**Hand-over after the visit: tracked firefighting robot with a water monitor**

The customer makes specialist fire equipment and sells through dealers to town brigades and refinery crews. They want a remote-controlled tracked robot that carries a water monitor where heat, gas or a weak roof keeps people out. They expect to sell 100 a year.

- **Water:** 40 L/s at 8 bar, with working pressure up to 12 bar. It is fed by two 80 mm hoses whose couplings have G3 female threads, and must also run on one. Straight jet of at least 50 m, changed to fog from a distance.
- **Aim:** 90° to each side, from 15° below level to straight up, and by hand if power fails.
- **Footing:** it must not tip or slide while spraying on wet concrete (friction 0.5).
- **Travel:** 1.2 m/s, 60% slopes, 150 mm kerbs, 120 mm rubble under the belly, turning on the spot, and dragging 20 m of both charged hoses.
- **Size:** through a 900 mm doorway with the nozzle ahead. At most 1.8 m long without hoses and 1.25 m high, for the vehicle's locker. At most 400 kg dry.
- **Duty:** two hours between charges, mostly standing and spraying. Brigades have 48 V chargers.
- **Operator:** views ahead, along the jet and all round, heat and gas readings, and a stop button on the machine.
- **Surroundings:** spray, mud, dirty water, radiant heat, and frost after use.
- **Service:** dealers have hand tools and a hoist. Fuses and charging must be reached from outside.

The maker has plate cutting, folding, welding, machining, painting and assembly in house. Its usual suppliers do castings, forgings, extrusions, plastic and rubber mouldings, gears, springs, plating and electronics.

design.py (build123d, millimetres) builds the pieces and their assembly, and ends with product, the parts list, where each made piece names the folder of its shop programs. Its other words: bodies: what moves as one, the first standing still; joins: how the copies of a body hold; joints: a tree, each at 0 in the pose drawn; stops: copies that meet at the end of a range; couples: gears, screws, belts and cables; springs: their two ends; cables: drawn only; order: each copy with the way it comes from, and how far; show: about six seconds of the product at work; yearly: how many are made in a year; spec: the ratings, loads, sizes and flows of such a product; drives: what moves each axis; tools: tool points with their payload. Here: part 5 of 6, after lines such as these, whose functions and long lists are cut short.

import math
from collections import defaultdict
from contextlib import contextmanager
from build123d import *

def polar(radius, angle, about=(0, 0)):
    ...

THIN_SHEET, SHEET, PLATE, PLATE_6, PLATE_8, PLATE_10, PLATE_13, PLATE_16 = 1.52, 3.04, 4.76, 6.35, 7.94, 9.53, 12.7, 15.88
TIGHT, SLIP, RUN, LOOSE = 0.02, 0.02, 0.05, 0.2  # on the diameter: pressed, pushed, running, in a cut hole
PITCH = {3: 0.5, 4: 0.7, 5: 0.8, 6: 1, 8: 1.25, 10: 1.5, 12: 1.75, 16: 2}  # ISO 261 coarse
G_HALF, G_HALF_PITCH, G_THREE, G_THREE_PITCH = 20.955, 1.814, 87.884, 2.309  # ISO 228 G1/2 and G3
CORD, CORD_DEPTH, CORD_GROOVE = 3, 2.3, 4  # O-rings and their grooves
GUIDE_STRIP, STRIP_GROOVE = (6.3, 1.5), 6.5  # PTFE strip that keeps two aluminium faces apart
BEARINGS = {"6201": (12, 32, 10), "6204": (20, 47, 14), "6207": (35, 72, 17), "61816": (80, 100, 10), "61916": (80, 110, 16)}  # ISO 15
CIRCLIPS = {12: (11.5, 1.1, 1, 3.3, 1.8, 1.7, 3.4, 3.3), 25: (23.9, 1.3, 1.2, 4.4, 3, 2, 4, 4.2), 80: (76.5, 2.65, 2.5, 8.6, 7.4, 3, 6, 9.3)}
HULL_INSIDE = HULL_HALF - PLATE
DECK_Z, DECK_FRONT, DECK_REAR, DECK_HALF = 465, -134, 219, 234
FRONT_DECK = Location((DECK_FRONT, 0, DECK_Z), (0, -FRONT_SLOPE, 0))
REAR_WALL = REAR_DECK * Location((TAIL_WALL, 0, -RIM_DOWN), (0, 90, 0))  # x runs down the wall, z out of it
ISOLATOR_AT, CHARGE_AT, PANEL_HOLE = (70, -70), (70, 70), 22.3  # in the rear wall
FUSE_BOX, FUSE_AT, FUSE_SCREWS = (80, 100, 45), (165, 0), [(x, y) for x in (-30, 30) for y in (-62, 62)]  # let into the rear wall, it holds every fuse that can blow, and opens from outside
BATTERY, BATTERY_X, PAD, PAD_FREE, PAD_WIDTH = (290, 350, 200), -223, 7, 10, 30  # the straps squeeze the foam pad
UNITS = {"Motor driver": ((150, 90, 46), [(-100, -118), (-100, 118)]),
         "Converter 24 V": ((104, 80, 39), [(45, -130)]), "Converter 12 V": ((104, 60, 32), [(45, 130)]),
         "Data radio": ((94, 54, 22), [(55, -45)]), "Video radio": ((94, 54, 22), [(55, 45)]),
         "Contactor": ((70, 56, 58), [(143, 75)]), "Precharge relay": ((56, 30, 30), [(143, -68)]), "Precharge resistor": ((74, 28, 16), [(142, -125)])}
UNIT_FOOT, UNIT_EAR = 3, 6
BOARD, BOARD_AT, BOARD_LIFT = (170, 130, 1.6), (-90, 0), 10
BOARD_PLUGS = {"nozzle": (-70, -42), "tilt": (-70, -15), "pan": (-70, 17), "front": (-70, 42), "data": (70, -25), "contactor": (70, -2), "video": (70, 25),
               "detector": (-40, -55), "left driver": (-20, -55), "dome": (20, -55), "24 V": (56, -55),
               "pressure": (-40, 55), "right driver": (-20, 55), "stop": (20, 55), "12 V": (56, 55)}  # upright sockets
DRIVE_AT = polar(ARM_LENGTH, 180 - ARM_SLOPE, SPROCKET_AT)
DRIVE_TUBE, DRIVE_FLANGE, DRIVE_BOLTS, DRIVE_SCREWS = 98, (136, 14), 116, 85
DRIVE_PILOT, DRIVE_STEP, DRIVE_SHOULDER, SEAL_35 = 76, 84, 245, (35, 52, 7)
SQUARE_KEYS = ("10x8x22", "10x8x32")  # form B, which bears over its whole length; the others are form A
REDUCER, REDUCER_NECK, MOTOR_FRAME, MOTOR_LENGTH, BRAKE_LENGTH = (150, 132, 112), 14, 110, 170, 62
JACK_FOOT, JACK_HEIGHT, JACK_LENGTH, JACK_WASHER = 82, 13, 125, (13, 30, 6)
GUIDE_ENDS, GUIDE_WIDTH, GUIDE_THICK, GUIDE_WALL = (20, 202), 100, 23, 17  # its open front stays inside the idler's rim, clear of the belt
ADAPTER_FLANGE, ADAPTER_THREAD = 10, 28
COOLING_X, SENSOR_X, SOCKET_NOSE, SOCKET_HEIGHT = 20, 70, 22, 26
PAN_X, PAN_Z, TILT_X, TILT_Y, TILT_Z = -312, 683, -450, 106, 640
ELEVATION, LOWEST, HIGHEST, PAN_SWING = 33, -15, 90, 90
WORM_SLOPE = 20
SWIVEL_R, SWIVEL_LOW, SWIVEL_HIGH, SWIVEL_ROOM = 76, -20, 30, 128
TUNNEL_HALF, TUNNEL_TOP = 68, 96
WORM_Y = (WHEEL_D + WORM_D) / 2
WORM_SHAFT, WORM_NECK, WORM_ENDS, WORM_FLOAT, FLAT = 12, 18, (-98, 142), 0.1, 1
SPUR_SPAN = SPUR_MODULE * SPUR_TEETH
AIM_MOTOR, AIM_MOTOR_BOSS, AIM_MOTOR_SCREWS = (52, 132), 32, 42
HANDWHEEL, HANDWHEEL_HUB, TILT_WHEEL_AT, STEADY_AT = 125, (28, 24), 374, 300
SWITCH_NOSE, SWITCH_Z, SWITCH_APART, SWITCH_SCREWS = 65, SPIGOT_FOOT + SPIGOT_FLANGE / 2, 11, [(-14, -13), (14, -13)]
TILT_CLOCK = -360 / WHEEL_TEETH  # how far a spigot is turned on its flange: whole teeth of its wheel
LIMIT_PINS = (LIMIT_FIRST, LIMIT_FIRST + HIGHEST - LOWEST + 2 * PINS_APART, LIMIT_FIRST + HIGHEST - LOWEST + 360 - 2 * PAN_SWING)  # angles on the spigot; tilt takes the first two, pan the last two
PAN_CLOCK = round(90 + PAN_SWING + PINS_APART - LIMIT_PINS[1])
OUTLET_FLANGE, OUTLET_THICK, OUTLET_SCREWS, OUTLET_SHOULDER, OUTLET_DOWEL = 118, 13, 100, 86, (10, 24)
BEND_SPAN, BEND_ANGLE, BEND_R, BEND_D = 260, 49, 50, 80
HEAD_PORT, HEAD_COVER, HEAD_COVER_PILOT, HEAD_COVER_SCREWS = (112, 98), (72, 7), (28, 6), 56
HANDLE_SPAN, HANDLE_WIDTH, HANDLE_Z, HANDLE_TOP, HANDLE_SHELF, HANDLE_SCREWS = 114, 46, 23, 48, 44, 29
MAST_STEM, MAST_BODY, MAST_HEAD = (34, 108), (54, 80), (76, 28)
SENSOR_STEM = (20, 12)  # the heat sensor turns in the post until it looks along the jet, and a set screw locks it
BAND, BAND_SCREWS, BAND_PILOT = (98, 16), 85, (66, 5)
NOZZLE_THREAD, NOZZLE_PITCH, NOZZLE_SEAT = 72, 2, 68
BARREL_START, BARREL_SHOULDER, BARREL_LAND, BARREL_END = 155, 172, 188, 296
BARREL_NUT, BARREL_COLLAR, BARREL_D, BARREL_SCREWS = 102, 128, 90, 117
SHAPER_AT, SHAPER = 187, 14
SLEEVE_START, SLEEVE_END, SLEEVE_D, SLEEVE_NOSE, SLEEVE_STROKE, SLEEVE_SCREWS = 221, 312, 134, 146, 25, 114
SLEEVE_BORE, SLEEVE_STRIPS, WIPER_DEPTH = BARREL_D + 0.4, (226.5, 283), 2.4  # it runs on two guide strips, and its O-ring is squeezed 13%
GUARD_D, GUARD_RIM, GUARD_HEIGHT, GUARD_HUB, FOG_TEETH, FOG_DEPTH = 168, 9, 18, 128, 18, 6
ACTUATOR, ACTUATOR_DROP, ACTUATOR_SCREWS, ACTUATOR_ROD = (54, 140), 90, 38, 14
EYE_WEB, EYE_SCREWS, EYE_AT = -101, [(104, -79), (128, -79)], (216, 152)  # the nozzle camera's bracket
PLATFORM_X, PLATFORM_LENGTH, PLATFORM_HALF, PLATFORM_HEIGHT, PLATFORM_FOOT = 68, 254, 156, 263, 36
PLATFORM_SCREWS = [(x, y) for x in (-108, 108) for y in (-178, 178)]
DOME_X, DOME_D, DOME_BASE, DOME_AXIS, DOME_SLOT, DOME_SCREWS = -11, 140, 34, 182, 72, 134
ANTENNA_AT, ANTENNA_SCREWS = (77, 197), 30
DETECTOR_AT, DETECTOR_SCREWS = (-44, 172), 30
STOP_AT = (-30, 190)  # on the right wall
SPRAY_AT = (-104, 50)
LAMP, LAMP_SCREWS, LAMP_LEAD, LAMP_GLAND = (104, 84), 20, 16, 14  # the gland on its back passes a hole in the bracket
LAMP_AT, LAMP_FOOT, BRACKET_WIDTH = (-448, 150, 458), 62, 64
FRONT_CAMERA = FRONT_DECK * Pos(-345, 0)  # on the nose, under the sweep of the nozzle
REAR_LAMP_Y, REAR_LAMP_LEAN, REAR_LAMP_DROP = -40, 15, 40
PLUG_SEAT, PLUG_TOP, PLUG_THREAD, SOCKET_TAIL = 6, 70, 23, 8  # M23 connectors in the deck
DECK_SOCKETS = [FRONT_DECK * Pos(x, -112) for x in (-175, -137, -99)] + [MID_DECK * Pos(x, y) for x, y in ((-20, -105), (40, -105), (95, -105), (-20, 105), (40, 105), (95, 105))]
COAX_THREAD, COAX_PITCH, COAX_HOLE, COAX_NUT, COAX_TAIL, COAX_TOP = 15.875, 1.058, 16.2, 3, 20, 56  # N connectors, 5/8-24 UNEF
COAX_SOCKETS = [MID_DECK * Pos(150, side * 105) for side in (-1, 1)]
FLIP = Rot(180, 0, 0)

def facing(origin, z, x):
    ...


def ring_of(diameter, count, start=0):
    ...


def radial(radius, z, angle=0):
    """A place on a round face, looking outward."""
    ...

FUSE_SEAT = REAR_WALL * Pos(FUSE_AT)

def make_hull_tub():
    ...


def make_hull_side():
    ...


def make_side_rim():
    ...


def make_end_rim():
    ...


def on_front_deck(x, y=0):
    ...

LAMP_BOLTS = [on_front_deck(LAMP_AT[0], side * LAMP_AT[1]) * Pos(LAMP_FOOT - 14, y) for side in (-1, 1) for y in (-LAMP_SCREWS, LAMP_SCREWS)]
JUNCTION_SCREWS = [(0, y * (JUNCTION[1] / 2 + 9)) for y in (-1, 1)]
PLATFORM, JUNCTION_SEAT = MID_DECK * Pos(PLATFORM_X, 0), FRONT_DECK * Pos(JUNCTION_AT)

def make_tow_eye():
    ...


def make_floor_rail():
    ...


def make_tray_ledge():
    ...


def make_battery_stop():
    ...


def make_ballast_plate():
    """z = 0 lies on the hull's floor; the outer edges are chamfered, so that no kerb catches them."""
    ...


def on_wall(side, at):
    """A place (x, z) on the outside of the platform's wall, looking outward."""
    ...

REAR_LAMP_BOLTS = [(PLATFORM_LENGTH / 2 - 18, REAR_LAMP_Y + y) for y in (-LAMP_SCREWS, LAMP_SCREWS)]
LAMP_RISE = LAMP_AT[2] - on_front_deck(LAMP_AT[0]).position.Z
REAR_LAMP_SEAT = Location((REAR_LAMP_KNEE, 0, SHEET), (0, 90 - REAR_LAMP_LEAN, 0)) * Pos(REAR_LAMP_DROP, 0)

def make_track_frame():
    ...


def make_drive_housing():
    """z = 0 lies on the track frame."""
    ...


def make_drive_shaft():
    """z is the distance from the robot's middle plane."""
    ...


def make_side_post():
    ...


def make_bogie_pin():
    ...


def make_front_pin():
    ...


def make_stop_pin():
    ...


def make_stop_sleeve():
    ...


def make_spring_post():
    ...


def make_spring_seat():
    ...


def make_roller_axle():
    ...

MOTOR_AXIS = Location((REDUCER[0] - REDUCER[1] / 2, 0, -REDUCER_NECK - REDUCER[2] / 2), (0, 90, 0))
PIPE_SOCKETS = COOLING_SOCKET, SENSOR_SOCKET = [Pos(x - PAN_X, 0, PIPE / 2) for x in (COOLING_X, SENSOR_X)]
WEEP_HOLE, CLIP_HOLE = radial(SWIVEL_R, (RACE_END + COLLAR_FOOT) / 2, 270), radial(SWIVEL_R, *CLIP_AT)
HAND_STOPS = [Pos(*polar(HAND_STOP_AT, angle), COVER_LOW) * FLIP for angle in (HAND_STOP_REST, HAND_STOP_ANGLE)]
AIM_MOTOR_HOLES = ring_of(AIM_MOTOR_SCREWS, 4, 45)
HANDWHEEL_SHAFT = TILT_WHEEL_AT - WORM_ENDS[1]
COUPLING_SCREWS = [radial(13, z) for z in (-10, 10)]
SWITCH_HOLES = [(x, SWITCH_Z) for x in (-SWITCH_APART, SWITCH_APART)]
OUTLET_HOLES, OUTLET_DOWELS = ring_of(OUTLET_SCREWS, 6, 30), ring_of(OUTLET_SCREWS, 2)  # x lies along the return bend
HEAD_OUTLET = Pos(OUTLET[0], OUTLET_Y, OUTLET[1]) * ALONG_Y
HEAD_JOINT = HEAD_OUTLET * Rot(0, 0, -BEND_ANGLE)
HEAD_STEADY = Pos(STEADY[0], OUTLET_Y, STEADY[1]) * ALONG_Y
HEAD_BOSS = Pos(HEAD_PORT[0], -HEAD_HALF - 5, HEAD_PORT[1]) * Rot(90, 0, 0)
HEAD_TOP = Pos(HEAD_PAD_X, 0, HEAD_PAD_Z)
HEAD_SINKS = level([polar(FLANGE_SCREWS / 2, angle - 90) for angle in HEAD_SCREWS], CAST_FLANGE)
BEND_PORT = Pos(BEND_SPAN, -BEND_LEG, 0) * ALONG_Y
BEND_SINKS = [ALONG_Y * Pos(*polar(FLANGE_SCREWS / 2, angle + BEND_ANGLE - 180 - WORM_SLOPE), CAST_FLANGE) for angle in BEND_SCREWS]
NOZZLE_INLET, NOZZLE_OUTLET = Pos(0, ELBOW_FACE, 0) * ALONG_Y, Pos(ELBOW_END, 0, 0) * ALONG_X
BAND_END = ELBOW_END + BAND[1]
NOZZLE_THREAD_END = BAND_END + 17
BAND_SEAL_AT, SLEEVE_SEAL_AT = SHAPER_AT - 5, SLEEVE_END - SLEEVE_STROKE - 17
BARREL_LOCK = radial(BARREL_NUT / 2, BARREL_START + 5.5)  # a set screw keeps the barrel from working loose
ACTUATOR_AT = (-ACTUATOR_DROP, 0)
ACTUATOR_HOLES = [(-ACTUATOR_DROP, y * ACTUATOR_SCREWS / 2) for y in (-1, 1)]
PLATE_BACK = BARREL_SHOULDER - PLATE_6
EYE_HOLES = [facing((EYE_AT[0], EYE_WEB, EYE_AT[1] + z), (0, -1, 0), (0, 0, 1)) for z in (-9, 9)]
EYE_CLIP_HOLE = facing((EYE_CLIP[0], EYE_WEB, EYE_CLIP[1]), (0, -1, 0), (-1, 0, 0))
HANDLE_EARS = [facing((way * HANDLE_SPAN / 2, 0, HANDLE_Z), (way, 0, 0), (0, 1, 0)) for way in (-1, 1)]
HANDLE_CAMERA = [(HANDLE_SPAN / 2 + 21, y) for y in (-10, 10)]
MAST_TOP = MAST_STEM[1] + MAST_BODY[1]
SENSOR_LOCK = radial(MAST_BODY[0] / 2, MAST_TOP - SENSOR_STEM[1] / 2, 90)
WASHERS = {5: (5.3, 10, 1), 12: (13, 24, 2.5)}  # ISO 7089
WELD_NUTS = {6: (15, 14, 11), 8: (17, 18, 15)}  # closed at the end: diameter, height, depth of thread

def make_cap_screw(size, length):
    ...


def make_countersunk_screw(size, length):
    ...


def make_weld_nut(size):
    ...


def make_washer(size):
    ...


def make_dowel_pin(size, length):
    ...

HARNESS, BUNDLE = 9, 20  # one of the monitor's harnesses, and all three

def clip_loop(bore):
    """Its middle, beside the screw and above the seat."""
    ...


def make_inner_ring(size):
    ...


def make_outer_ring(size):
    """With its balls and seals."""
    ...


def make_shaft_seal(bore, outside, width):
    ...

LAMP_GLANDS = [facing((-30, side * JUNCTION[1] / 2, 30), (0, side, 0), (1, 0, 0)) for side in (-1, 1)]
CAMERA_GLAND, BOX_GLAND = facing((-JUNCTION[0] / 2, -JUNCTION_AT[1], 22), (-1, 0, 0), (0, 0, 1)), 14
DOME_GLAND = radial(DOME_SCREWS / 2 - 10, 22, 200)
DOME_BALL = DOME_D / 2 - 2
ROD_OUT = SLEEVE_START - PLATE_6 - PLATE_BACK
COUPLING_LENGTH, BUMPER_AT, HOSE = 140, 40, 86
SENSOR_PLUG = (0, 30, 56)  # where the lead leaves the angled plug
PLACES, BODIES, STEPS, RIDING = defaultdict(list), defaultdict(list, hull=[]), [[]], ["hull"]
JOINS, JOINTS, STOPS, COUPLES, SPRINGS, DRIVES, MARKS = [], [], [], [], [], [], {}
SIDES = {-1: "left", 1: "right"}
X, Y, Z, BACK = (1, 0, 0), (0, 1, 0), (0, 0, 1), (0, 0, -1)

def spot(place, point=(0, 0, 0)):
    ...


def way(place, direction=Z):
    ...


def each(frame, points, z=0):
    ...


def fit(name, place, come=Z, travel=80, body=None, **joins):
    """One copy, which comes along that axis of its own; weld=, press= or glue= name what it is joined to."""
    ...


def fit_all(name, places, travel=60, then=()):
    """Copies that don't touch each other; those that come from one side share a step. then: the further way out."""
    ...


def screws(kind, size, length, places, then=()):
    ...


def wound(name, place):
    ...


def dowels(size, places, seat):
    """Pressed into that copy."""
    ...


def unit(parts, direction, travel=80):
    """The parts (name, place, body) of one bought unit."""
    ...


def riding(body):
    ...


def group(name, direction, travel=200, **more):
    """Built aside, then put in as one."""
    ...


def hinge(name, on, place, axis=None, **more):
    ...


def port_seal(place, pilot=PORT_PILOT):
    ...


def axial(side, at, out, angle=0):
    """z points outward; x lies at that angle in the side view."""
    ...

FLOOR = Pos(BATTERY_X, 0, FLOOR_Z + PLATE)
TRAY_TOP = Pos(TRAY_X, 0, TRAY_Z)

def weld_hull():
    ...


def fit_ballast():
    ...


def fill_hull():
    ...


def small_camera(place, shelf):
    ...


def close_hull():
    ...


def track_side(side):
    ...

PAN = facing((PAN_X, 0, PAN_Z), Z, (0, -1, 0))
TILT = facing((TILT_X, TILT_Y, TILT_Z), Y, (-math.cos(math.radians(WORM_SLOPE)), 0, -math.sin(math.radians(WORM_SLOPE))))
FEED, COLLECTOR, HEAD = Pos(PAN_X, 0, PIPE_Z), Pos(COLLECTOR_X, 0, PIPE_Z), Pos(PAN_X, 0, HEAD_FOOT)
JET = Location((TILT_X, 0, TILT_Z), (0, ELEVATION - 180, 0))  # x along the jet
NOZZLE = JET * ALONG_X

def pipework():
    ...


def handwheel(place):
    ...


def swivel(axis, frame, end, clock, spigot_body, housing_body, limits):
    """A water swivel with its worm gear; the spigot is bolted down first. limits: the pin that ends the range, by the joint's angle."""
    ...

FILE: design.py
def nozzle():
    port_seal(JET * NOZZLE_OUTLET, BAND_PILOT)
    fit("Nozzle band", NOZZLE)
    screws("Cap screw", 5, 16, each(NOZZLE, ring_of(BAND_SCREWS, 6), BAND_END - 7))
    fit("O-ring 63", NOZZLE * Pos(0, 0, BAND_SEAL_AT), travel=20)
    with group("barrel", way(NOZZLE), 40):
        fit("Nozzle barrel", NOZZLE)
        fit("Stream shaper", NOZZLE * Pos(0, 0, SHAPER_AT), BACK)
        fit("Baffle", NOZZLE, travel=130)
        fit("Nut M12", NOZZLE * Pos(0, 0, SHAPER_AT) * FLIP)
        fit("Actuator plate", NOZZLE * Pos(0, 0, PLATE_BACK), BACK)
        fit("O-ring 85", NOZZLE * Pos(0, 0, SLEEVE_SEAL_AT), travel=40)
        for z in SLEEVE_STRIPS:
            wound("Guide strip 90", NOZZLE * Pos(0, 0, z))
    screws("Set screw", 5, 12, [NOZZLE * BARREL_LOCK * Pos(0, 0, (NOZZLE_THREAD - BARREL_NUT) / 2 + 12)])
    for x, y in ring_of(BARREL_SCREWS, 4, 45):
        seat, outward = NOZZLE * Pos(x, y, PLATE_BACK) * FLIP, [way(NOZZLE, (math.copysign(200, x), 0, 0))]
        fit_all("Washer M5", [seat], 10, outward)
        screws("Cap screw", 5, 16, [seat * Pos(0, 0, WASHERS[5][2])], outward)
    mount = MARKS["actuator"] = NOZZLE * Pos(*ACTUATOR_AT, PLATE_BACK)
    actuator = unit([("Actuator", mount), ("Actuator rod", mount, "spray")], way(mount, BACK), 70)
    screws("Cap screw", 5, 16, each(NOZZLE, ACTUATOR_HOLES, BARREL_SHOULDER))
    with riding("spray"):
        with group("sleeve", way(NOZZLE), 100):
            fit("Nozzle sleeve", NOZZLE)
            fit("Sleeve yoke", NOZZLE * Pos(0, 0, SLEEVE_START - PLATE_6), BACK)
            screws("Countersunk screw", 6, 16, [place * FLIP for place in each(NOZZLE, ring_of(SLEEVE_SCREWS, 4, 45), SLEEVE_START - PLATE_6)])
            fit("Nozzle guard", NOZZLE * Pos(0, 0, SLEEVE_END))
            screws("Cap screw", 6, 20, each(NOZZLE, ring_of(SLEEVE_SCREWS, 3, 60), SLEEVE_END + GUARD_HEIGHT - 8))
        screws("Cap screw", 8, 20, each(NOZZLE, [ACTUATOR_AT], SLEEVE_START))
    JOINTS.append({"name": "spray", "type": "slide", "on": "tilt", "moves": "spray", "at": spot(NOZZLE, (0, 0, SLEEVE_START)), "axis": way(NOZZLE), "range": [-SLEEVE_STROKE, 0]})
    STOPS.extend({"joint": "spray", "at": travel, "between": actuator[::-1]} for travel in (-SLEEVE_STROKE, 0))
    DRIVES.append({"joint": "spray", "by": actuator, "rated": 300, "peak": 500, "speed": 5, "brake": True})  # its screw locks itself
    with group("nozzle camera", way(NOZZLE, BACK), 20):
        fit("Camera bracket", NOZZLE)
        MARKS["nozzle camera"] = NOZZLE * facing((EYE_AT[0], EYE_WEB, EYE_AT[1]), (0, -1, 0), Z)
        fit("Nozzle camera", MARKS["nozzle camera"])
        screws("Cap screw", 4, 10, [NOZZLE * hole * Pos(0, 0, -SHEET) * FLIP for hole in EYE_HOLES])
        clip = NOZZLE * EYE_CLIP_HOLE
        fit("Harness clip", clip, travel=30)
        screws("Cap screw", 5, 10, [clip * Pos(0, 0, 1.8)])
        fit("Nut M5", clip * Pos(0, 0, -SHEET) * FLIP, travel=10)
    screws("Cap screw", 5, 10, [place * FLIP for place in each(NOZZLE, EYE_SCREWS, PLATE_BACK - SHEET)])


def handle():
    pad = HEAD * HEAD_TOP
    with group("handle", Z, 30):
        fit("Handle bracket", pad)
        small_camera(pad * Location((HANDLE_CAMERA[0][0], 0, HANDLE_TOP), (0, 0, 180)), PLATE)
        for name, ear in zip(("Front grip", "Rear grip"), HANDLE_EARS):
            fit(name, pad * ear)
            screws("Hex bolt", 8, 25, [pad * ear * Pos(0, 0, -PLATE) * FLIP])
    screws("Cap screw", 8, 16, each(pad, [(-HANDLE_SCREWS, 0), (HANDLE_SCREWS, 0)], PLATE))
    fit("Sensor post", pad * Pos(0, 0, PLATE))
    fit("Heat sensor", pad * Pos(0, 0, PLATE + MAST_TOP))
    screws("Set screw", 5, 16, [pad * Pos(0, 0, PLATE) * SENSOR_LOCK * Pos(0, 0, (SENSOR_STEM[0] - RUN - MAST_BODY[0]) / 2 + 16)])


def monitor():
    line, motor = swivel("pan", PAN, 1, PAN_CLOCK, "hull", "pan", {PAN_SWING: LIMIT_PINS[1], -PAN_SWING: LIMIT_PINS[2]})
    with riding("pan worm"):
        handwheel(line * Pos(0, 0, WORM_ENDS[1]))
    hinge("pan", "hull", PAN, range=[-PAN_SWING, PAN_SWING])
    # 24 V gear motors at 240 and 100 rpm, 2.2 and 3 N m, through the worm's 60 : 1 at 45%; the board's current limits set the peaks.
    # Neither axis has a brake of its own: the worms lock themselves
    DRIVES.append({"joint": "pan", "by": motor, "rated": 60, "peak": 90, "speed": 24, "brake": True})
    bend = Location((TILT_X, TILT_Y + SWIVEL_HIGH, TILT_Z), (0, -BEND_ANGLE, 0))
    with riding("pan"):
        fit("Cable clip", PAN * CLIP_HOLE, travel=30)
        screws("Cap screw", 5, 10, [PAN * CLIP_HOLE * Pos(0, 0, 1.8)])
        head = fit("Monitor head", HEAD)
        for place in HEAD_SINKS:
            screws("Countersunk screw", 6, 20, [HEAD * place], [[0, spot(place)[1], 0]])
        port_seal(HEAD * HEAD_BOSS, HEAD_COVER_PILOT)
        fit("Head cover", HEAD * HEAD_BOSS)
        screws("Cap screw", 5, 16, each(HEAD * HEAD_BOSS, ring_of(HEAD_COVER_SCREWS, 4, 45), HEAD_COVER[1]))
        port_seal(HEAD * HEAD_OUTLET)
        dowels(OUTLET_DOWEL, each(HEAD * HEAD_JOINT, OUTLET_DOWELS, -OUTLET_DOWEL[1] / 2), head)
        fit("Shaft steady", HEAD * HEAD_STEADY * Rot(0, 0, -WORM_SLOPE))
        handle()
        with group("tilt swivel", Y, 160):
            fit("Nozzle elbow", JET, body="tilt")
            line, motor = swivel("tilt", TILT, -1, TILT_CLOCK, "tilt", "pan", {HIGHEST - ELEVATION: LIMIT_PINS[0], LOWEST - ELEVATION: LIMIT_PINS[1]})
            screws("Cap screw", 8, 12, [TILT * HAND_STOPS[0]])  # the hand stop, at rest
            fit("Return bend", bend, Y)
            screws("Countersunk screw", 6, 20, [bend * place for place in BEND_SINKS])
            with riding("tilt"):
                nozzle()
        for x, y in OUTLET_HOLES:
            screws("Cap screw", 8, 25, [bend * BEND_PORT * Pos(x, y, OUTLET_THICK)], [way(bend * BEND_PORT, (0, math.copysign(30, y), 0)), [0, 160, 0]])
    with riding("tilt worm"):
        joint = line * Pos(0, 0, WORM_ENDS[1])
        fit("Shaft coupling", joint, travel=30)
        fit("Handwheel shaft", joint, travel=HANDWHEEL_SHAFT)
        screws("Set screw", 5, 8, [joint * place for place in COUPLING_SCREWS])
        handwheel(line * Pos(0, 0, TILT_WHEEL_AT))
    # The controller keeps pan and tilt inside FENCE, and raises the nozzle by itself as the pressure rises. Until the pressure stands steady, or if its signal is lost,
    # the row of 12 bar holds; the dry nozzle is lowered to drain by a command of its own. After the handwheels have been used it finds its place upward first
    hinge("tilt", "pan", TILT, range=[LOWEST - ELEVATION, HIGHEST - ELEVATION])
    DRIVES.append({"joint": "tilt", "by": motor, "rated": 80, "peak": 115, "speed": 10, "brake": True})


# Platform and fittings
ROOF = PLATFORM * Pos(0, 0, PLATFORM_HEIGHT)
DOME = ROOF * Pos(DOME_X, 0)


def lamp(place, then=()):
    unit([("Lamp", place), ("Lamp lens", place * Pos(0, 0, LAMP[1] - 6))], way(place))
    screws("Cap screw", 6, 12, [place * Pos(0, y, -SHEET) * FLIP for y in (-LAMP_SCREWS, LAMP_SCREWS)], then)


def platform():
    with group("platform", Z, 280):
        fit("Platform", PLATFORM)
        eye = DOME * Pos(0, 0, DOME_AXIS)
        base, body, head, _ = unit([("Dome base", DOME), ("Dome body", DOME, "camera pan"), ("Dome head", eye, "camera tilt"),
                                    ("Dome window", eye * Pos(9 - DOME_BALL, 0, 0) * Rot(0, -90, 0), "camera tilt")], Z)
        screws("Cap screw", 6, 12, [place * FLIP for place in each(DOME, ring_of(DOME_SCREWS, 4, 45), -SHEET)])
        hinge("camera pan", "hull", DOME)
        hinge("camera tilt", "camera pan", eye, Y, range=[-90, 90])
        # The dome's worm gears hold it, in place of brakes
        DRIVES.extend({"joint": joint, "by": by, "rated": 0.8, "peak": 1.6, "speed": speed, "brake": True} for joint, by, speed in (("camera pan", [base, body], 60), ("camera tilt", [body, head], 40)))
        for side in SIDES:
            mount = MARKS[f"{SIDES[side]} antenna"] = PLATFORM * on_wall(side, ANTENNA_AT)
            unit([("Antenna", mount), ("Whip", mount * radial(ANTENNA_SCREWS + 10, 14)), ("Antenna plug", mount * radial(ANTENNA_SCREWS + 10, 14, 180))], way(mount))
            ears = each(mount, [(-ANTENNA_SCREWS, 0), (ANTENNA_SCREWS, 0)])
            screws("Cap screw", 5, 20, [ear * Pos(0, 0, 12) for ear in ears])
            fit_all("Nut M5", [ear * Pos(0, 0, -SHEET) * FLIP for ear in ears], 10)
        button = MARKS["stop"] = PLATFORM * on_wall(1, STOP_AT)
        fit("Stop button", button)
        fit("Panel nut", button * Pos(0, 0, -SHEET) * FLIP)
        fit("Spray head", ROOF * Pos(SPRAY_AT))
        fit("Thin nut M12x1", ROOF * Pos(*SPRAY_AT, -SHEET) * FLIP, travel=20)
        bracket = ROOF * Pos(REAR_LAMP_BOLTS[0][0], REAR_LAMP_Y)
        with group("rear lamp", Z, 30):
            fit("Rear lamp bracket", bracket)
            MARKS["rear lamp"] = bracket * REAR_LAMP_SEAT
            lamp(MARKS["rear lamp"])
        screws("Cap screw", 6, 12, each(ROOF, REAR_LAMP_BOLTS, SHEET))
        fit_all("Nut M6", [place * FLIP for place in each(ROOF, REAR_LAMP_BOLTS, -SHEET)], 10)
    screws("Cap screw", 8, 20, each(PLATFORM, PLATFORM_SCREWS, SHEET))
    mount = MARKS["detector"] = PLATFORM * on_wall(-1, DETECTOR_AT)
    unit([("Detector body", mount), ("Detector cover", mount * Pos(0, 0, 46)), ("Detector probe", mount * radial(56, 23, 180))], way(mount))
    screws("Hex bolt", 6, 12, [mount * Pos(0, y, -SHEET) * FLIP for y in (-DETECTOR_SCREWS, DETECTOR_SCREWS)], [[0, 0, 25], [PLATFORM_LENGTH, 0, 0]])


def front_fittings():
    brackets = [Pos(on_front_deck(LAMP_AT[0], side * LAMP_AT[1]).position) for side in SIDES]
    fit_all("Lamp bracket", brackets)
    screws("Hex bolt", 6, 16, [place * Pos(0, 0, SHEET) for place in LAMP_BOLTS], [way(FRONT_DECK, (30, 0, 0))])
    for (side, hand), bracket in zip(SIDES.items(), brackets):
        MARKS[f"{hand} lamp"] = bracket * facing((0, 0, LAMP_RISE), (-1, 0, 0), Z)
        lamp(MARKS[f"{hand} lamp"], [[2 * LAMP_GLAND, 0, 0], [0, side * 120, 0]])
    fit("Junction box", JUNCTION_SEAT)
    screws("Cap screw", 6, 16, each(JUNCTION_SEAT, JUNCTION_SCREWS, 4))


weld_hull()
fit_ballast()
for hull_side in SIDES:
    track_side(hull_side)
fill_hull()
close_hull()
front_fittings()
pipework()
monitor()
platform()
for plug, plug_seats in (("Deck plug", DECK_SOCKETS), ("Coax plug", COAX_SOCKETS)):
    for socket in plug_seats:  # those under the platform go in through its open front
        fit_all(plug, [socket], 20, [[0, 0, 60], [-260, 0, 0], [0, math.copysign(300, socket.position.Y), 0]] if socket.position.X > DECK_FRONT else ())


# ---------------------------------------------------------------- materials and bought parts
STEEL, SHAFTING, STAINLESS, ALLOY, CAST = "mild steel S235", "steel C45", "stainless steel 304", "aluminium 6061-T6", "aluminium A356"
RED, BLACK, ZINC, ANODISED, RUBBER = "#d21f26 paint", "#26282b paint", "zinc steel", "black anodised", "black rubber"
MADE = [
    (STEEL, RED, ["Hull tub", "Ballast plate", "Hull side", "Side rim", "End rim", "Floor rail", "Battery stop", "Tray ledge", "Tow eye", "Deck", "Hatch frame", "Lifting loop", "Platform", "Lamp bracket", "Rear lamp bracket",
                  "Track frame", "Outer arm", "Right outer arm", "Bogie arm", "Front arm", "Pivot tube", "Stop ring", "Seat bar", "Seat peg", "Rocker plate", "Handle bracket", "Camera bracket"]),
    (STEEL, ZINC, ["Battery strap", "End washer", "Axle spacer", "Bearing spacer", "Tension slide", "Side post", "Shoe plate"]),
    (SHAFTING, ZINC, ["Drive shaft", "Rear axle", "Bogie pin", "Front pin", "Spring post", "Rocker pin", "Road axle", "Wheel axle", "Roller axle", "Stop pin"]),
    (SHAFTING, "blackened steel", ["Spur gear"]),
    (ALLOY, RED, ["Side plate", "Hatch", "Chain case", "Drive housing", "Bearing cup", "Pivot cap", "Swivel housing", "Swivel cover", "Worm cap", "Gear plate", "Gear cover", "Head cover"]),
    (ALLOY, ANODISED, ["Track sprocket", "Sprocket drum", "Road wheel", "Top roller", "Wheel hub", "Front disc", "Idler disc", "Inlet stub", "Coupling adapter", "Nozzle barrel", "Baffle", "Nozzle sleeve", "Nozzle guard",
                       "Sleeve yoke", "Actuator plate", "Sensor post", "Slide guide", "Spring seat"]),
    (ALLOY, "aluminium", ["Electronics tray", "Nozzle band", "Stream shaper"]),
    (STAINLESS, RED, ["Feed pipe", "Riser flange", "Pipe flange", "Pipe socket", "Front stand", "Rear stand"]),
    (STAINLESS, "stainless steel", ["Swivel spigot", "Seal bush", "Handwheel shaft", "Shaft coupling", "Switch plate", "Check flap", "Wear plate"]),
    (CAST, RED, ["Collector", "Monitor head", "Return bend", "Nozzle elbow"]),
    (CAST, BLACK, ["Inlet elbow"]),
    ("phosphor bronze", "bronze", ["Half ring", "Chain shoe"]),
    ("brass C360", "brass", ["Shaft steady"]),
    ("acetal (POM)", "black plastic", ["Front grip", "Rear grip"]),
    ("foam", "black foam", ["Side gasket", "End gasket", "Hatch gasket", "Battery pad"]),
    ("rubber NR", RUBBER, ["Road tyre", "Front tyre", "Idler tyre", "Stop sleeve"]),
    ("spring steel", BLACK, ["Suspension spring", "Front spring", "Take-up spring"]),
    ("FR4", "green", ["Controller board"]),
]
PIECES = {name: {"folder": name.lower().replace(" ", "_").replace("-", "_"), "material": material, "finish": finish} for material, finish, names in MADE for name in names}


def thread(size, start, end, pitch=None, male=False):
    return {"male": male, "d": size, "pitch": pitch or PITCH[size], "from": [round(c, 3) for c in start], "to": [round(c, 3) for c in end]}


def sockets(size, points, z, depth):
    """Tapped holes from the face at z."""
    return [thread(size, (x, y, z), (x, y, z + depth)) for x, y in points]


def stem(size, length, pitch):
    return [thread(size, (0, 0, 0), (0, 0, -length), pitch, True)]


PIECES["Nozzle band"]["threads"] = [thread(NOZZLE_THREAD, (0, 0, BAND_END + 4), (0, 0, NOZZLE_THREAD_END - 2), NOZZLE_PITCH, True)]
PIECES["Nozzle barrel"]["threads"] = [thread(NOZZLE_THREAD, (0, 0, BARREL_START), (0, 0, NOZZLE_THREAD_END - 1), NOZZLE_PITCH)]
PIECES["Sensor post"]["threads"] = [thread(12, (0, 0, -3.5), (0, 0, -20), male=True)]
PIECES["Slide guide"]["threads"] = [thread(12, (GUIDE_ENDS[1], 0, JACK_HEIGHT), (GUIDE_ENDS[1] - GUIDE_WALL, 0, JACK_HEIGHT))]
PIECES["Shaft steady"]["threads"] = [thread(8, (0, 0, -2.5), (0, 0, -10), male=True)]
PIECES["Monitor head"]["threads"] = [thread(12, spot(HEAD_TOP), spot(HEAD_TOP, (0, 0, -18))), thread(8, spot(HEAD_STEADY), spot(HEAD_STEADY, (0, 0, -11)))]

STANDARDS = {"Cap screw": "ISO4762", "Button screw": "ISO7380", "Countersunk screw": "ISO10642", "Hex bolt": "ISO4017", "Set screw": "ISO4026", "Nut": "ISO4032",
             "Thin nut": "ISO4035", "Washer": "ISO7089", "Stud": "ROD"}
SEALED_BEARINGS = {"6207": "bearing steel 100Cr6", "61816": "stainless steel 420", "61916": "stainless steel 420"}  # the swivels' lie one seal from the water
for name in PLACES:
    kind, _, size = name.rpartition(" ")
    if kind in STANDARDS:
        PIECES[name] = {"bought": f"{STANDARDS[kind]} {size}", "material": STAINLESS}
    elif kind == "Dowel pin":
        PIECES[name] = {"bought": f"dowel pin ISO 8734 C1 {size}, m6", "material": "stainless steel 420", "finish": "stainless steel"}
    elif kind == "Guide strip":
        PIECES[name] = {"bought": f"guide strip {GUIDE_STRIP[0]} x {GUIDE_STRIP[1]}, cut for a bore of {size}", "material": "PTFE", "finish": "#6b5a44 plastic", "flexible": True}
    elif kind == "O-ring":
        PIECES[name] = {"bought": f"ORING {size}x{CORD}", "material": "rubber EPDM"}
    elif kind == "Key":
        PIECES[name] = {"bought": f"parallel key DIN 6885 {'B' if size in SQUARE_KEYS else 'A'} {size}", "material": SHAFTING, "finish": "steel"}
    elif kind.endswith(" ring") and size in SEALED_BEARINGS:
        PIECES[name] = {"bought": f"deep groove ball bearing {size}-2RS, {' x '.join(map(str, BEARINGS[size]))}", "material": SEALED_BEARINGS[size], "finish": "steel"}
    elif kind.endswith(" ring"):
        PIECES[name] = {"bought": f"BEARING {size}"}
for name in ("Cap screw M12x30", "Cap screw M12x40", "Hex bolt M12x30"):  # class 10.9, tightened to 50 kN: a bogie's pin stays seated up to 400 N m
    PIECES[name].update(material="alloy steel 42CrMo4", finish=ZINC)


def buy(what, material, *parts):
    """parts: name, finish, grams, threads."""
    for name, finish, *more in parts:
        PIECES[name] = {"bought": what, "material": material, "finish": finish, **dict(zip(("grams", "threads"), more))}


WHITE, GREY, DARK = "#e6e6df paint", "#8d949a paint", "black plastic"
PAIR, EARS = [(0, -10), (0, 10)], [(0, -LAMP_SCREWS), (0, LAMP_SCREWS)]
buy("rubber track 150 x 50 x 52, flame-retardant, with steel cords", "rubber CR", ("Track", RUBBER, 9500))
buy("roller chain ISO 606 10B-1, 50 links", "steel", ("Drive chain", "blackened steel", 750))
buy("chain sprocket ISO 606 10B-1, 19 teeth, bore 35 with keyway", SHAFTING, ("Chain sprocket", "blackened steel"))
buy("brushless servo gear motor 48 V 1.5 kW 3000 rpm with 24 V brake, encoder and right-angle hollow-shaft reducer 25:1", "aluminium",
    ("Drive reducer", GREY, 5200, sockets(10, ring_of(DRIVE_BOLTS, 4, 45), 0, -18)), ("Drive output", "steel", 900), ("Drive motor", BLACK, 5600), ("Drive brake", BLACK, 1300))
buy("worm shaft, module 2, one start, right hand, pitch diameter 24, case-hardened to 58 HRC and ground, journals 12", "steel 16MnCr5", ("Worm", "steel"))
buy("throated worm wheel, module 2, 60 teeth, CuSn12, matched to its worm, bore 80 with keyway", "phosphor bronze", ("Worm wheel", "bronze"))
buy("radial shaft seal 35 x 52 x 7", "rubber NBR", ("Shaft seal 35", RUBBER))
buy("radial shaft seal 12 x 22 x 7", "rubber NBR", ("Shaft seal 12", RUBBER))
buy("sintered bronze flanged bush 25 x 32 x 20", "sintered bronze", ("Pivot bush", "bronze"))
buy("sintered bronze flanged bush 12 x 18 x 8", "sintered bronze", ("Rocker bush", "bronze"))
for size, (groove, slot, thick, *_) in CIRCLIPS.items():
    buy(f"shaft circlip DIN 471 {size} x {thick}, groove {groove} x {slot}", "spring steel", (f"Circlip {size}", "blackened steel"))
    PIECES[f"Circlip {size}"]["flexible"] = True
for size, (_, _, depth) in WELD_NUTS.items():
    buy(f"closed-end weld nut M{size}", STEEL, (f"Weld nut M{size}", RED))
    PIECES[f"Weld nut M{size}"]["threads"] = sockets(size, [(0, 0)], 0, depth)
buy("spacer washer 6.4 x 12 x 2", STAINLESS, ("Gasket spacer", "stainless steel"))
buy("large washer ISO 7093 M10", "steel", ("Large washer", ZINC))
buy("thick washer DIN 7349 M12", STAINLESS, ("Thick washer", "stainless steel"))
buy("shim ring DIN 988 20 x 28 x 2", "steel", ("Shim", "steel"))
buy("LiFePO4 battery pack 48 V 80 Ah with protection board and thermistor", "steel", ("Battery", "#2b3f66 paint", 36000))
buy("brushless servo driver 48 V 40 A, 90 A peak, with CAN and brake output", "aluminium", ("Motor driver", ANODISED, 650))
buy("DC converter 48 V to 24 V 25 A", "aluminium", ("Converter 24 V", "aluminium", 520))
buy("DC converter 48 V to 12 V 10 A", "aluminium", ("Converter 12 V", "aluminium", 300))
buy("remote control data radio 12 V 2 W with CAN", "aluminium", ("Data radio", "aluminium", 160))
buy("video radio 12 V 8 W with four camera inputs", "aluminium", ("Video radio", "aluminium", 190))
buy("fuse box IP67 with gasket and lid, with fuses 125 A, 2 x 25 A, 20 A and 7.5 A, 80 V", "PA6", ("Fuse box", DARK, 380))
buy("DC contactor 200 A with 24 V coil and auxiliary contact", "PA6", ("Contactor", DARK, 430))
buy("DC relay 10 A 80 V with 24 V coil", "PA6", ("Precharge relay", DARK, 60))
buy("wirewound resistor 10 ohm 50 W in an aluminium case", "aluminium", ("Precharge resistor", "aluminium", 35))
buy("battery isolator switch 48 V 200 A, M22", "PA6", ("Isolator", "red plastic", 160, stem(22, 13, 1)))
buy("charging socket 48 V 20 A with cap, M22", "PA6", ("Charging socket", DARK, 60, stem(22, 13, 1)))
buy("emergency stop switch, mushroom head, M22, IP67", "PA6", ("Stop button", "red plastic", 70, stem(22, 13, 1)))
buy("panel nut M22 x 1", "brass", ("Panel nut", "nickel", 9, [thread(22, (0, 0, 0), (0, 0, 5), 1)]))
buy("cable gland M20 x 1.5 with seal, for cables of 6 to 12, IP68", "brass", ("Cable gland", "nickel", 35, stem(20, 8, 1.5)))
buy("panel socket M23 with lead, thread M20 x 1.5, each with its own key angle, IP67", "brass", ("Deck socket", "nickel", 30, [*stem(20, SOCKET_TAIL, 1.5), thread(PLUG_THREAD, (0, 0, 4), (0, 0, PLUG_SEAT + 10), 1, True)]))
buy("cable plug M23, each with its own key angle, IP67", "brass", ("Deck plug", "nickel", 70, [thread(PLUG_THREAD, (0, 0, PLUG_SEAT), (0, 0, PLUG_SEAT + 10), 1)]))
buy("coaxial bulkhead socket, type N, 50 ohm, with O-ring, IP67", "brass", ("Coax socket", "nickel", 32, [thread(COAX_THREAD, (0, 0, -PLATE), (0, 0, 16), COAX_PITCH, True)]))
buy("nut 5/8-24 UNEF for a type N bulkhead", "brass", ("Coax nut", "nickel", 3, [thread(COAX_THREAD, (0, 0, 0), (0, 0, COAX_NUT), COAX_PITCH)]))
buy("coaxial cable plug, type N, 50 ohm, IP67", "brass", ("Coax plug", "nickel", 34, [thread(COAX_THREAD, (0, 0, PLUG_SEAT), (0, 0, PLUG_SEAT + 10), COAX_PITCH)]))
buy("cushioned P-clip DIN 3016, 20 x 12", STAINLESS, ("Cable clip", RUBBER, 9))
buy("cushioned P-clip DIN 3016, 9 x 12", STAINLESS, ("Harness clip", RUBBER, 5))
buy("grease nipple DIN 71412 A M6 x 1", STAINLESS, ("Grease nipple", "stainless steel", 3, stem(6, 5.5, 1)))
buy("hexagon standoff M3 x 10, male and female", "brass", ("Standoff", "brass", 2, [*stem(3, 5, 0.5), *sockets(3, [(0, 0)], BOARD_LIFT, -7)]))
buy("junction box IP67 with terminals, glands and base seal", "aluminium", ("Junction box", RED, 700))
buy("LED flood lamp 24 V 27 W with cable gland, IP67", "aluminium", ("Lamp", BLACK, 620, sockets(6, EARS, 0, 12)), ("Lamp lens", "clear", 40))
buy("driving camera 12 V 2 W, IP68", "aluminium", ("Small camera", "#4a4f58 paint", 150, sockets(4, PAIR, 0, 10)))
buy("aiming camera 12 V 2 W, IP68", "aluminium", ("Nozzle camera", WHITE, 170, sockets(4, [(-9, 0), (9, 0)], 0, 9)))
buy("infrared heat sensor 12 V 1 W with RS-485, on a plain stem of 20", "aluminium", ("Heat sensor", BLACK, 210))
buy("pan and tilt dome camera 12 V 30 W with its two gear motors, IP66", "aluminium", ("Dome base", BLACK, 800, sockets(6, ring_of(DOME_SCREWS, 4, 45), 0, 10)),
    ("Dome body", WHITE, 2100), ("Dome head", WHITE, 1100), ("Dome window", "dark grey glass", 16))
for name in ("Lamp lens", "Dome window"):
    PIECES[name]["material"] = "glass"
buy("whip antenna with mount and plug", "steel", ("Antenna", GREY, 150), ("Whip", DARK, 40), ("Antenna plug", DARK, 60))
buy("gas detector 24 V 2 W with RS-485, flameproof", "aluminium", ("Detector body", "#f2b500 paint", 900, sockets(6, [(0, -DETECTOR_SCREWS), (0, DETECTOR_SCREWS)], 0, 12)),
    ("Detector cover", GREY, 400), ("Detector probe", "stainless steel", 200))
for name, ratio, finish in (("Pan motor", 12.5, RED), ("Tilt motor", 30, BLACK)):
    buy(f"DC planetary gear motor 24 V 70 W {ratio}:1 with encoder, IP67", "steel", (name, finish, 1150, sockets(4, AIM_MOTOR_HOLES, 0, -9)), (f"{name} shaft", "steel", 36))
buy("inductive limit switch M8 x 1, 24 V, NPN, normally closed, senses 3 mm", STAINLESS, ("Limit switch", "stainless steel", 20, [thread(8, (0, 0, 0), (0, 0, 42), 1, True)]))
buy("linear actuator 24 V 20 W, 300 N, stroke 25, with limit switches, IP67", "aluminium", ("Actuator", BLACK, 720, sockets(5, [(0, y) for _, y in ACTUATOR_HOLES], 0, -11)),
    ("Actuator rod", "stainless steel", 110, sockets(8, [(0, 0)], ROD_OUT, -16)))
buy("three-spoke handwheel 125, bore 12", "aluminium", ("Handwheel", BLACK, 180, [thread(5, (HANDWHEEL_HUB[0] / 2, 0, -16), (WORM_SHAFT / 2, 0, -16))]))
buy("butt-weld elbow EN 10253-4, 90 degrees, 2D, 88.9 x 3", STAINLESS, ("Pipe elbow", RED))
buy("fire hose coupling 80 mm with G3 socket and gaskets", "aluminium", ("Hose coupling", ANODISED, 1500, [thread(G_THREE, (0, 0, 0), (0, 0, ADAPTER_THREAD), G_THREE_PITCH)]))
buy("guard ring for an 80 mm hose coupling", "rubber EPDM", ("Coupling bumper", "#e0392b rubber"))
buy("three-way solenoid valve G1/2 24 V 8 W, normally closed, 12 bar, with its outlet open to a vent when shut", "brass", ("Cooling valve", "brass", 380, stem(G_HALF, 13, G_HALF_PITCH)))
buy("pressure transmitter 0 to 16 bar, 4 to 20 mA, G1/2, IP67", STAINLESS, ("Pressure sensor", "stainless steel", 120, stem(G_HALF, 13, G_HALF_PITCH)))
buy("angle drain cock G1/2", "brass", ("Drain cock", "brass", 130, stem(G_HALF, 13, G_HALF_PITCH)))
buy("cooling spray head M12 x 1", "brass", ("Spray head", "brass", 70, stem(12, 11, 1)))


# ---------------------------------------------------------------- cables
PALE, LIVE, CANVAS = "#c9c6bd rubber", "red rubber", "#cdc4ab fabric"
CABLES, UNDER_DECK = [], DECK_Z - 45


def cable(diameter, finish, *points):
    """points: (place, direction), after the name of the body that carries them; it starts on the hull."""
    body, through = "hull", []
    for point in points:
        if isinstance(point, str):
            body = point
        else:
            through.append([body, [round(c, 1) for c in point[0]], [round(c, 3) for c in Vector(point[1]).normalized()]])
    CABLES.append({"d": diameter, "finish": finish, "through": through})


def leaving(place, point=(0, 0, 0), direction=Z):
    return spot(place, point), way(place, direction)


def entering(place, point=(0, 0, 0), direction=Z):
    return spot(place, point), [-c for c in way(place, direction)]


def on_unit(name, x=0, y=0, index=0):
    """A terminal on top of a unit on the tray."""
    size, places = UNITS[name]
    return TRAY_TOP * Pos(places[index]) * Pos(x, y, size[2])


def on_board(plug):
    return TRAY_TOP * Pos(BOARD_AT) * Pos(*BOARD_PLUGS[plug], BOARD_LIFT + BOARD[2])


def arch(diameter, finish, start, end, height=UNDER_DECK):
    """From one upright terminal over to another."""
    a, b = start.position, end.position
    cable(diameter, finish, leaving(start), (((a.X + b.X) / 2, (a.Y + b.Y) / 2, height), (b.X - a.X, b.Y - a.Y, 0)), entering(end))


def u_turn(centre, out, across, radius):
    centre, out, across = Vector(centre), Vector(out).normalized(), Vector(across).normalized()
    return (centre - across * radius, out), (centre + out * radius, across), (centre + across * radius, -out)


def to_socket(diameter, socket, start, centre, tail=SOCKET_TAIL):
    """From a terminal in the hull to a socket in the deck, round a loop that lets the deck rise 200 before it is unplugged."""
    a, b = start.position, socket.position
    out = Vector(centre[0] - (a.X + b.X) / 2, centre[1] - (a.Y + b.Y) / 2)
    across = Vector(-out.Y, out.X)
    cable(diameter, RUBBER, leaving(start), *u_turn(centre, out, across * across.dot(b - a), 32), leaving(socket, (0, 0, -tail)))


def from_plug(index):
    return leaving(DECK_SOCKETS[index], (0, 0, PLUG_TOP))


def on_fuse_box(x, y):
    """A terminal on its back."""
    return FUSE_SEAT * Pos(x, y, -FUSE_BOX[2]) * FLIP

def power_wiring():
    minus, plus = (FLOOR * Pos(BATTERY[0] / 2 - 30, y, PAD + BATTERY[2] + 16) for y in (125, -125))
    switch, socket = REAR_WALL * Pos(*ISOLATOR_AT, -50) * FLIP, REAR_WALL * Pos(*CHARGE_AT, -30) * FLIP
    cable(10, LIVE, leaving(plus), ((-90, -80, 408), (0.3, 1, 0)), ((-62, -30, 350), BACK), ((-15, -18, 303), X), ((250, -20, 262), (1, 0, -0.4)), entering(on_fuse_box(0, -30)))
    cable(10, LIVE, leaving(FUSE_SEAT, (-FUSE_BOX[0] / 2, -15, -36), (-1, 0, 0)), entering(switch, (0, -10.5, -10), (0, -1, 0)))
    cable(10, LIVE, leaving(switch, (0, -4, 0)), ((336, -35, 362), (-0.2, 1, 1)), ((303, 25, 425), (-0.4, 1, 0)), entering(on_unit("Contactor", 10, -14)))
    cable(7, RUBBER, leaving(socket), ((335, 95, 372), (-0.5, 0.3, 1)), ((200, 150, 425), (-1, 0, 0)), ((-60, 140, 425), (-1, 0, 0)), entering(minus, (0, 6, 0)))
    cable(6, LIVE, leaving(socket, (0, 10.5, -8), Y), entering(FUSE_SEAT, (-FUSE_BOX[0] / 2, 30, -20), (-1, 0, 0)))
    cable(6, LIVE, leaving(on_unit("Contactor", 10, 10)), ((320, 72, 418), (1, -0.5, 0)), ((348, 40, 345), BACK), entering(FUSE_SEAT, (-FUSE_BOX[0] / 2, 12, -36), (-1, 0, 0)))
    for index, side in enumerate(SIDES):
        arch(8, LIVE, on_unit("Contactor", -10, side * 14), on_unit("Motor driver", 50, 0, index))
        arch(8, RUBBER, minus, on_unit("Motor driver", -50, 0, index))
        arch(5, RUBBER, on_board(f"{SIDES[side]} driver"), on_unit("Motor driver", 0, -side * 22, index), UNDER_DECK - 15)
        front, motor = on_unit("Motor driver", 2 * UNIT_EAR - UNITS["Motor driver"][0][0] / 2, 0, index).position, axial(side, DRIVE_AT, HULL_INSIDE, 180) * MOTOR_AXIS
        cable(10, "orange rubber", ((front.X, side * 85, front.Z - 20), (-1, 0, 0)), ((-60, side * 70, 322), BACK), ((-10, side * 35, 250), (1, 0, -0.3)), entering(motor, (MOTOR_FRAME / 2 + 12, 0, MOTOR_LENGTH - 30), X))
        cable(6, RUBBER, ((front.X, side * 150, front.Z - 20), (-1, 0, 0)), ((-60, side * 150, 325), BACK), (Vector(spot(motor, (0, 0, MOTOR_LENGTH + BRAKE_LENGTH - 9))) + (0, 0, 31), BACK))
    for side, rail, link in ((-1, "24 V", "data"), (1, "12 V", "video")):
        converter, radio = f"Converter {rail}", f"{link.capitalize()} radio"
        cable(6, LIVE, leaving(on_fuse_box(-28, side * 10)), ((332, side * 14, 310), Z), ((310, side * 28, 400), (-1, side * 0.5, 0.3)), ((250, side * 115, 408), (-1, side * 0.6, 0)), entering(on_unit(converter, 30)))
        arch(6, RUBBER, on_unit(converter, 0, side * 15), on_unit("Motor driver", -50, side * 11, side > 0), UNDER_DECK - 8)
        arch(6, RUBBER, on_unit(converter, -30), on_board(rail), UNDER_DECK - 20)
        cable(5, LIVE, leaving(on_unit(converter, 15, side * 20)), ((255, side * 160, 405), (1, 0, 0)), ((334, side * 135, 345), (0.1, -side * 0.3, -1)), ((322, side * 60, 250), (0, -side, -0.6)), entering(on_fuse_box(-12, side * 40)))
        cable(5, LIVE, leaving(on_fuse_box(-28, side * 26)), ((331, side * 30, 310), Z), ((300, side * 7, 372), (-1, -side * 0.1, 0.1)), ((170, side * 7, 376), (-1, 0, 0)), ((125, side * 36, 385), (-0.6, side, 0)), entering(on_board(rail) * Pos(4, 0)))
        arch(5, RUBBER, on_board(link), on_unit(radio, -25), UNDER_DECK - 35)
    arch(5, RUBBER, on_board("contactor"), on_unit("Contactor", -16))
    arch(4, RUBBER, on_board("contactor") * Pos(0, -5), on_unit("Precharge relay", -10, -8), UNDER_DECK - 25)
    for start, end, height in ((on_unit("Converter 24 V", 30, 6), on_unit("Precharge resistor", -18), 392), (on_unit("Precharge resistor", 18), on_unit("Precharge relay", 10, -8), 386),
                               (on_unit("Precharge relay", 0, 8), on_unit("Contactor", -4, -20), 412)):
        arch(4, LIVE, start, end, height)


def platform_wiring():
    roof, valve = spot(ROOF)[2], FEED * COOLING_SOCKET
    for side, socket, radio in zip(SIDES, COAX_SOCKETS, ("Data radio", "Video radio")):  # 50 ohm coaxial cable
        plug = MARKS[f"{SIDES[side]} antenna"] * radial(ANTENNA_SCREWS + 136, 14, 180)
        to_socket(6, socket, on_unit(radio, 20), (262, side * 128, 410), COAX_TAIL)
        cable(6, RUBBER, leaving(socket, (0, 0, COAX_TOP)), ((185, side * 112, 556), (1, side * 0.3, 0)), ((220, side * 146, 520), (0, side * 0.6, -1)), ((170, side * 165, 474), (-1, 0, 0)), entering(plug))
    for diameter, index, start, spare in ((6, 3, on_board("detector"), (-115, -85, 416)), (8, 4, on_board("dome"), (175, -78, 418)), (6, 5, on_board("dome") * Pos(4, 0), (-25, -105, 408)),
                                          (6, 6, on_board("stop"), (-75, 5, 420)), (6, 7, on_board("stop") * Pos(4, 0), (175, 60, 420)), (5, 8, on_board("pressure"), (-30, 125, 410))):
        to_socket(diameter, DECK_SOCKETS[index], start, spare)
    cable(6, PALE, from_plug(3), ((-75, -128, 590), (-0.5, -0.4, 0.7)), ((-88, -165, 650), (0, -0.2, 1)), entering(MARKS["detector"], (40, 70, 21), Y))
    cable(8, RUBBER, from_plug(4), ((-20, -80, 660), (-1, 0.4, 0.8)), ((-78, -52, 722), (0, 0.2, 1)), entering(DOME * DOME_GLAND, (0, 0, 20)))
    cable(6, RUBBER, from_plug(5), ((130, -75, 620), (1, 0.3, 0.8)), entering(MARKS["rear lamp"], (0, 0, -LAMP_GLAND), BACK))
    cable(6, RUBBER, from_plug(6), ((5, 70, 620), (0.4, 0, 1)), entering(MARKS["stop"], (0, 0, -47), BACK))
    cable(6, RUBBER, from_plug(7), ((36, 80, 640), (-0.2, -0.7, 1)), entering(valve, (0, 17, SOCKET_HEIGHT + 62), Y))
    cable(5, RUBBER, from_plug(8), ((86, 82, 630), (-0.3, -0.7, 1)), entering(FEED * SENSOR_SOCKET * Pos(0, 0, SOCKET_HEIGHT), SENSOR_PLUG, Y))
    cable(8, "#2f5fa8 plastic", leaving(valve, (0, 28, SOCKET_HEIGHT + 18), Y), ((-10, 60, roof - 70), (-0.5, 0, 1)), leaving(ROOF, (*SPRAY_AT, -19)))


def to_clip(index, plug, angle):
    """A harness from the board to the pan housing. Its loop has 100 or more to spare at both ends of the pan range."""
    (x, y, z), nested = spot(DECK_SOCKETS[index], (0, 0, PLUG_TOP)), 2 - index
    to_socket(HARNESS, DECK_SOCKETS[index], on_board(plug), (-150 - 25 * nested, 75 + 20 * nested, 396 - 5 * nested))
    beside, out = polar(5.2, angle, clip_loop(BUNDLE))
    return (from_plug(index), ((x + 34, y - 20 - 9 * nested, z + 54), (1, -0.4, 0)), *u_turn((x + 85, y - 4 - 12 * nested, 588 - 5 * nested), X, (0, 1, 0.7), 33),
            "pan", *(leaving(PAN * CLIP_HOLE, (below, beside, out), (-1, 0, 0)) for below in (45, -8)))


def monitor_wiring():
    box = JUNCTION_SEAT
    cable(8, RUBBER, leaving(on_board("front")), ((-150, -15, 395), (-1, 0, -0.1)), ((-330, -15, 360), (-1, 0, 0)), leaving(box, (0, 0, -PLATE - 28)), leaving(box, (0, 0, 8)))
    for gland, hand in zip(LAMP_GLANDS, SIDES.values()):
        cable(6, PALE, leaving(box * gland, (0, 0, BOX_GLAND)), entering(MARKS[f"{hand} lamp"], (0, 0, -LAMP_GLAND), BACK))
    cable(5, PALE, leaving(box * CAMERA_GLAND, (0, 0, BOX_GLAND)), entering(FRONT_CAMERA, (28, 0, 22), X))
    pan_end, tilt_end = (MARKS[f"{axis} motor"] * Pos(0, 0, -AIM_MOTOR[1]) * FLIP for axis in ("pan", "tilt"))
    eye, post = MARKS["nozzle camera"], HEAD * HEAD_TOP * Pos(0, 0, PLATE)
    branch, clipped = (-486, -126, 755), [entering(NOZZLE * EYE_CLIP_HOLE, (along, *clip_loop(HARNESS)), X) for along in (8, -8)]
    cable(HARNESS, PALE, *to_clip(2, "pan", 0), ((-258, -92, 740), X), ((-196, -104, 718), (0.4, -0.1, -1)), entering(pan_end))
    cable(HARNESS, PALE, *to_clip(1, "tilt", 240), ((-345, -72, 765), (-1, 0.6, 0.5)), ((-376, 0, 790), Y), ((-385, 70, 800), (-0.3, 1, 0)), entering(tilt_end))
    cable(HARNESS, PALE, *to_clip(0, "nozzle", 120), ((-338, -92, 740), (-1, 0, 0)), ((-372, -98, 700), (0, -0.2, -1)),  # it hangs in a loop for the tilt
          "tilt", ((-445, -126, 630), (-1, -0.3, 0)), (branch, (-0.1, 0.2, 1)), *clipped)
    cable(5, PALE, "tilt", clipped[-1], leaving(eye, (-37, 22, 17), (0, -1, 0.5)), entering(eye, (-16, 0, 27), (-1, 0, 0)))
    cable(6, RUBBER, "tilt", (branch, BACK), ((-470, -90, 590), (0, 0.6, -1)), entering(MARKS["actuator"], (0, 0, -ACTUATOR[1]), BACK))
    cable(4, PALE, "pan", leaving(post, (0, 0, MAST_TOP - 12), BACK), leaving(post, (0, -5, 99), BACK), leaving(post, (0, 10, 84), Y), leaving(post, (0, 20, 84), Y), ((-250, 36, 960), (-1, 0, -0.8)), ((-335, 30, 870), (-0.7, 0, -1)), ((-376, 10, 797), (-0.3, 0, -1)))
    cable(5, PALE, "pan", leaving(post, (HANDLE_CAMERA[0][0] - 28, 0, HANDLE_TOP - PLATE + 22), (-1, 0, 0)), ((-190, 30, 985), (-1, 0.3, 0)), ((-250, 36, 960), (-1, 0, -0.8)))
    for frame, end in ((PAN, pan_end), (TILT, tilt_end)):
        toward = math.copysign(1, spot(frame.inverse() * end)[0])
        for x, z in SWITCH_HOLES:
            cable(4, RUBBER, "pan", leaving(frame, (x, SWITCH_NOSE + 48, z), Y), leaving(frame, (toward * 60, WORM_Y + SPUR_SPAN + 4, z), (toward, 0, 0.1)),
                  leaving(frame, (toward * (AIM_MOTOR[1] - TUNNEL_HALF + 26), WORM_Y + SPUR_SPAN, -22)), entering(end, (0, 0, 0)))


power_wiring()
platform_wiring()
monitor_wiring()
for hand, floor, heading in (("left", (1420, -720), (1, -0.6, 0)), ("right", (1330, 760), (1, 0.9, 0))):  # the two supply hoses, down to the ground
    cable(HOSE, CANVAS, f"{hand} inlet", leaving(MARKS[f"{hand} hose"], (0, 0, ADAPTER_FLANGE + COUPLING_LENGTH)), "hull", ((*floor, HOSE / 2), heading))


def copies(name, piece):
    return [place * piece for place in PLACES[name]]


if __name__ == "__main__":
    assembly = Compound(children=[
        *copies("Hull tub", make_hull_tub()),  # Hull tub
        *copies("Floor rail", make_floor_rail()),  # Floor rail
        *copies("Weld nut M6", make_weld_nut(6)),  # Weld nut M6
        *copies("Battery stop", make_battery_stop()),  # Battery stop
        *copies("Hull side", make_hull_side()),  # Hull side
        *copies("Weld nut M8", make_weld_nut(8)),  # Weld nut M8
        *copies("Tray ledge", make_tray_ledge()),  # Tray ledge
        *copies("Tow eye", make_tow_eye()),  # Tow eye
        *copies("End rim", make_end_rim()),  # End rim
        *copies("Side rim", make_side_rim()),  # Side rim
        *copies("Ballast plate", make_ballast_plate()),  # Ballast plate
        *copies("Countersunk screw M8x30", make_countersunk_screw(8, 30)),  # Countersunk screw M8x30
        *copies("Track frame", make_track_frame()),  # Track frame
        *copies("Bogie pin", make_bogie_pin()),  # Bogie pin
        *copies("Front pin", make_front_pin()),  # Front pin
        *copies("Side post", make_side_post()),  # Side post
        *copies("Roller axle", make_roller_axle()),  # Roller axle
        *copies("Spring post", make_spring_post()),  # Spring post
        *copies("Spring seat", make_spring_seat()),  # Spring seat
        *copies("Washer M12", make_washer(12)),  # Washer M12
        *copies("Cap screw M12x30", make_cap_screw(12, 30)),  # Cap screw M12x30
        *copies("Stop pin", make_stop_pin()),  # Stop pin
        *copies("Cap screw M8x25", make_cap_screw(8, 25)),  # Cap screw M8x25
        *copies("Stop sleeve", make_stop_sleeve()),  # Stop sleeve
        *copies("Dowel pin 6x16", make_dowel_pin(6, 16)),  # Dowel pin 6x16
        *copies("Drive housing", make_drive_housing()),  # Drive housing
        *copies("Shaft seal 35", make_shaft_seal(*SEAL_35)),  # Shaft seal 35
        *copies("Drive shaft", make_drive_shaft()),  # Drive shaft
        *copies("Inner ring 6207", make_inner_ring("6207")),  # Inner ring 6207
        *copies("Outer ring 6207", make_outer_ring("6207")),  # Outer ring 6207
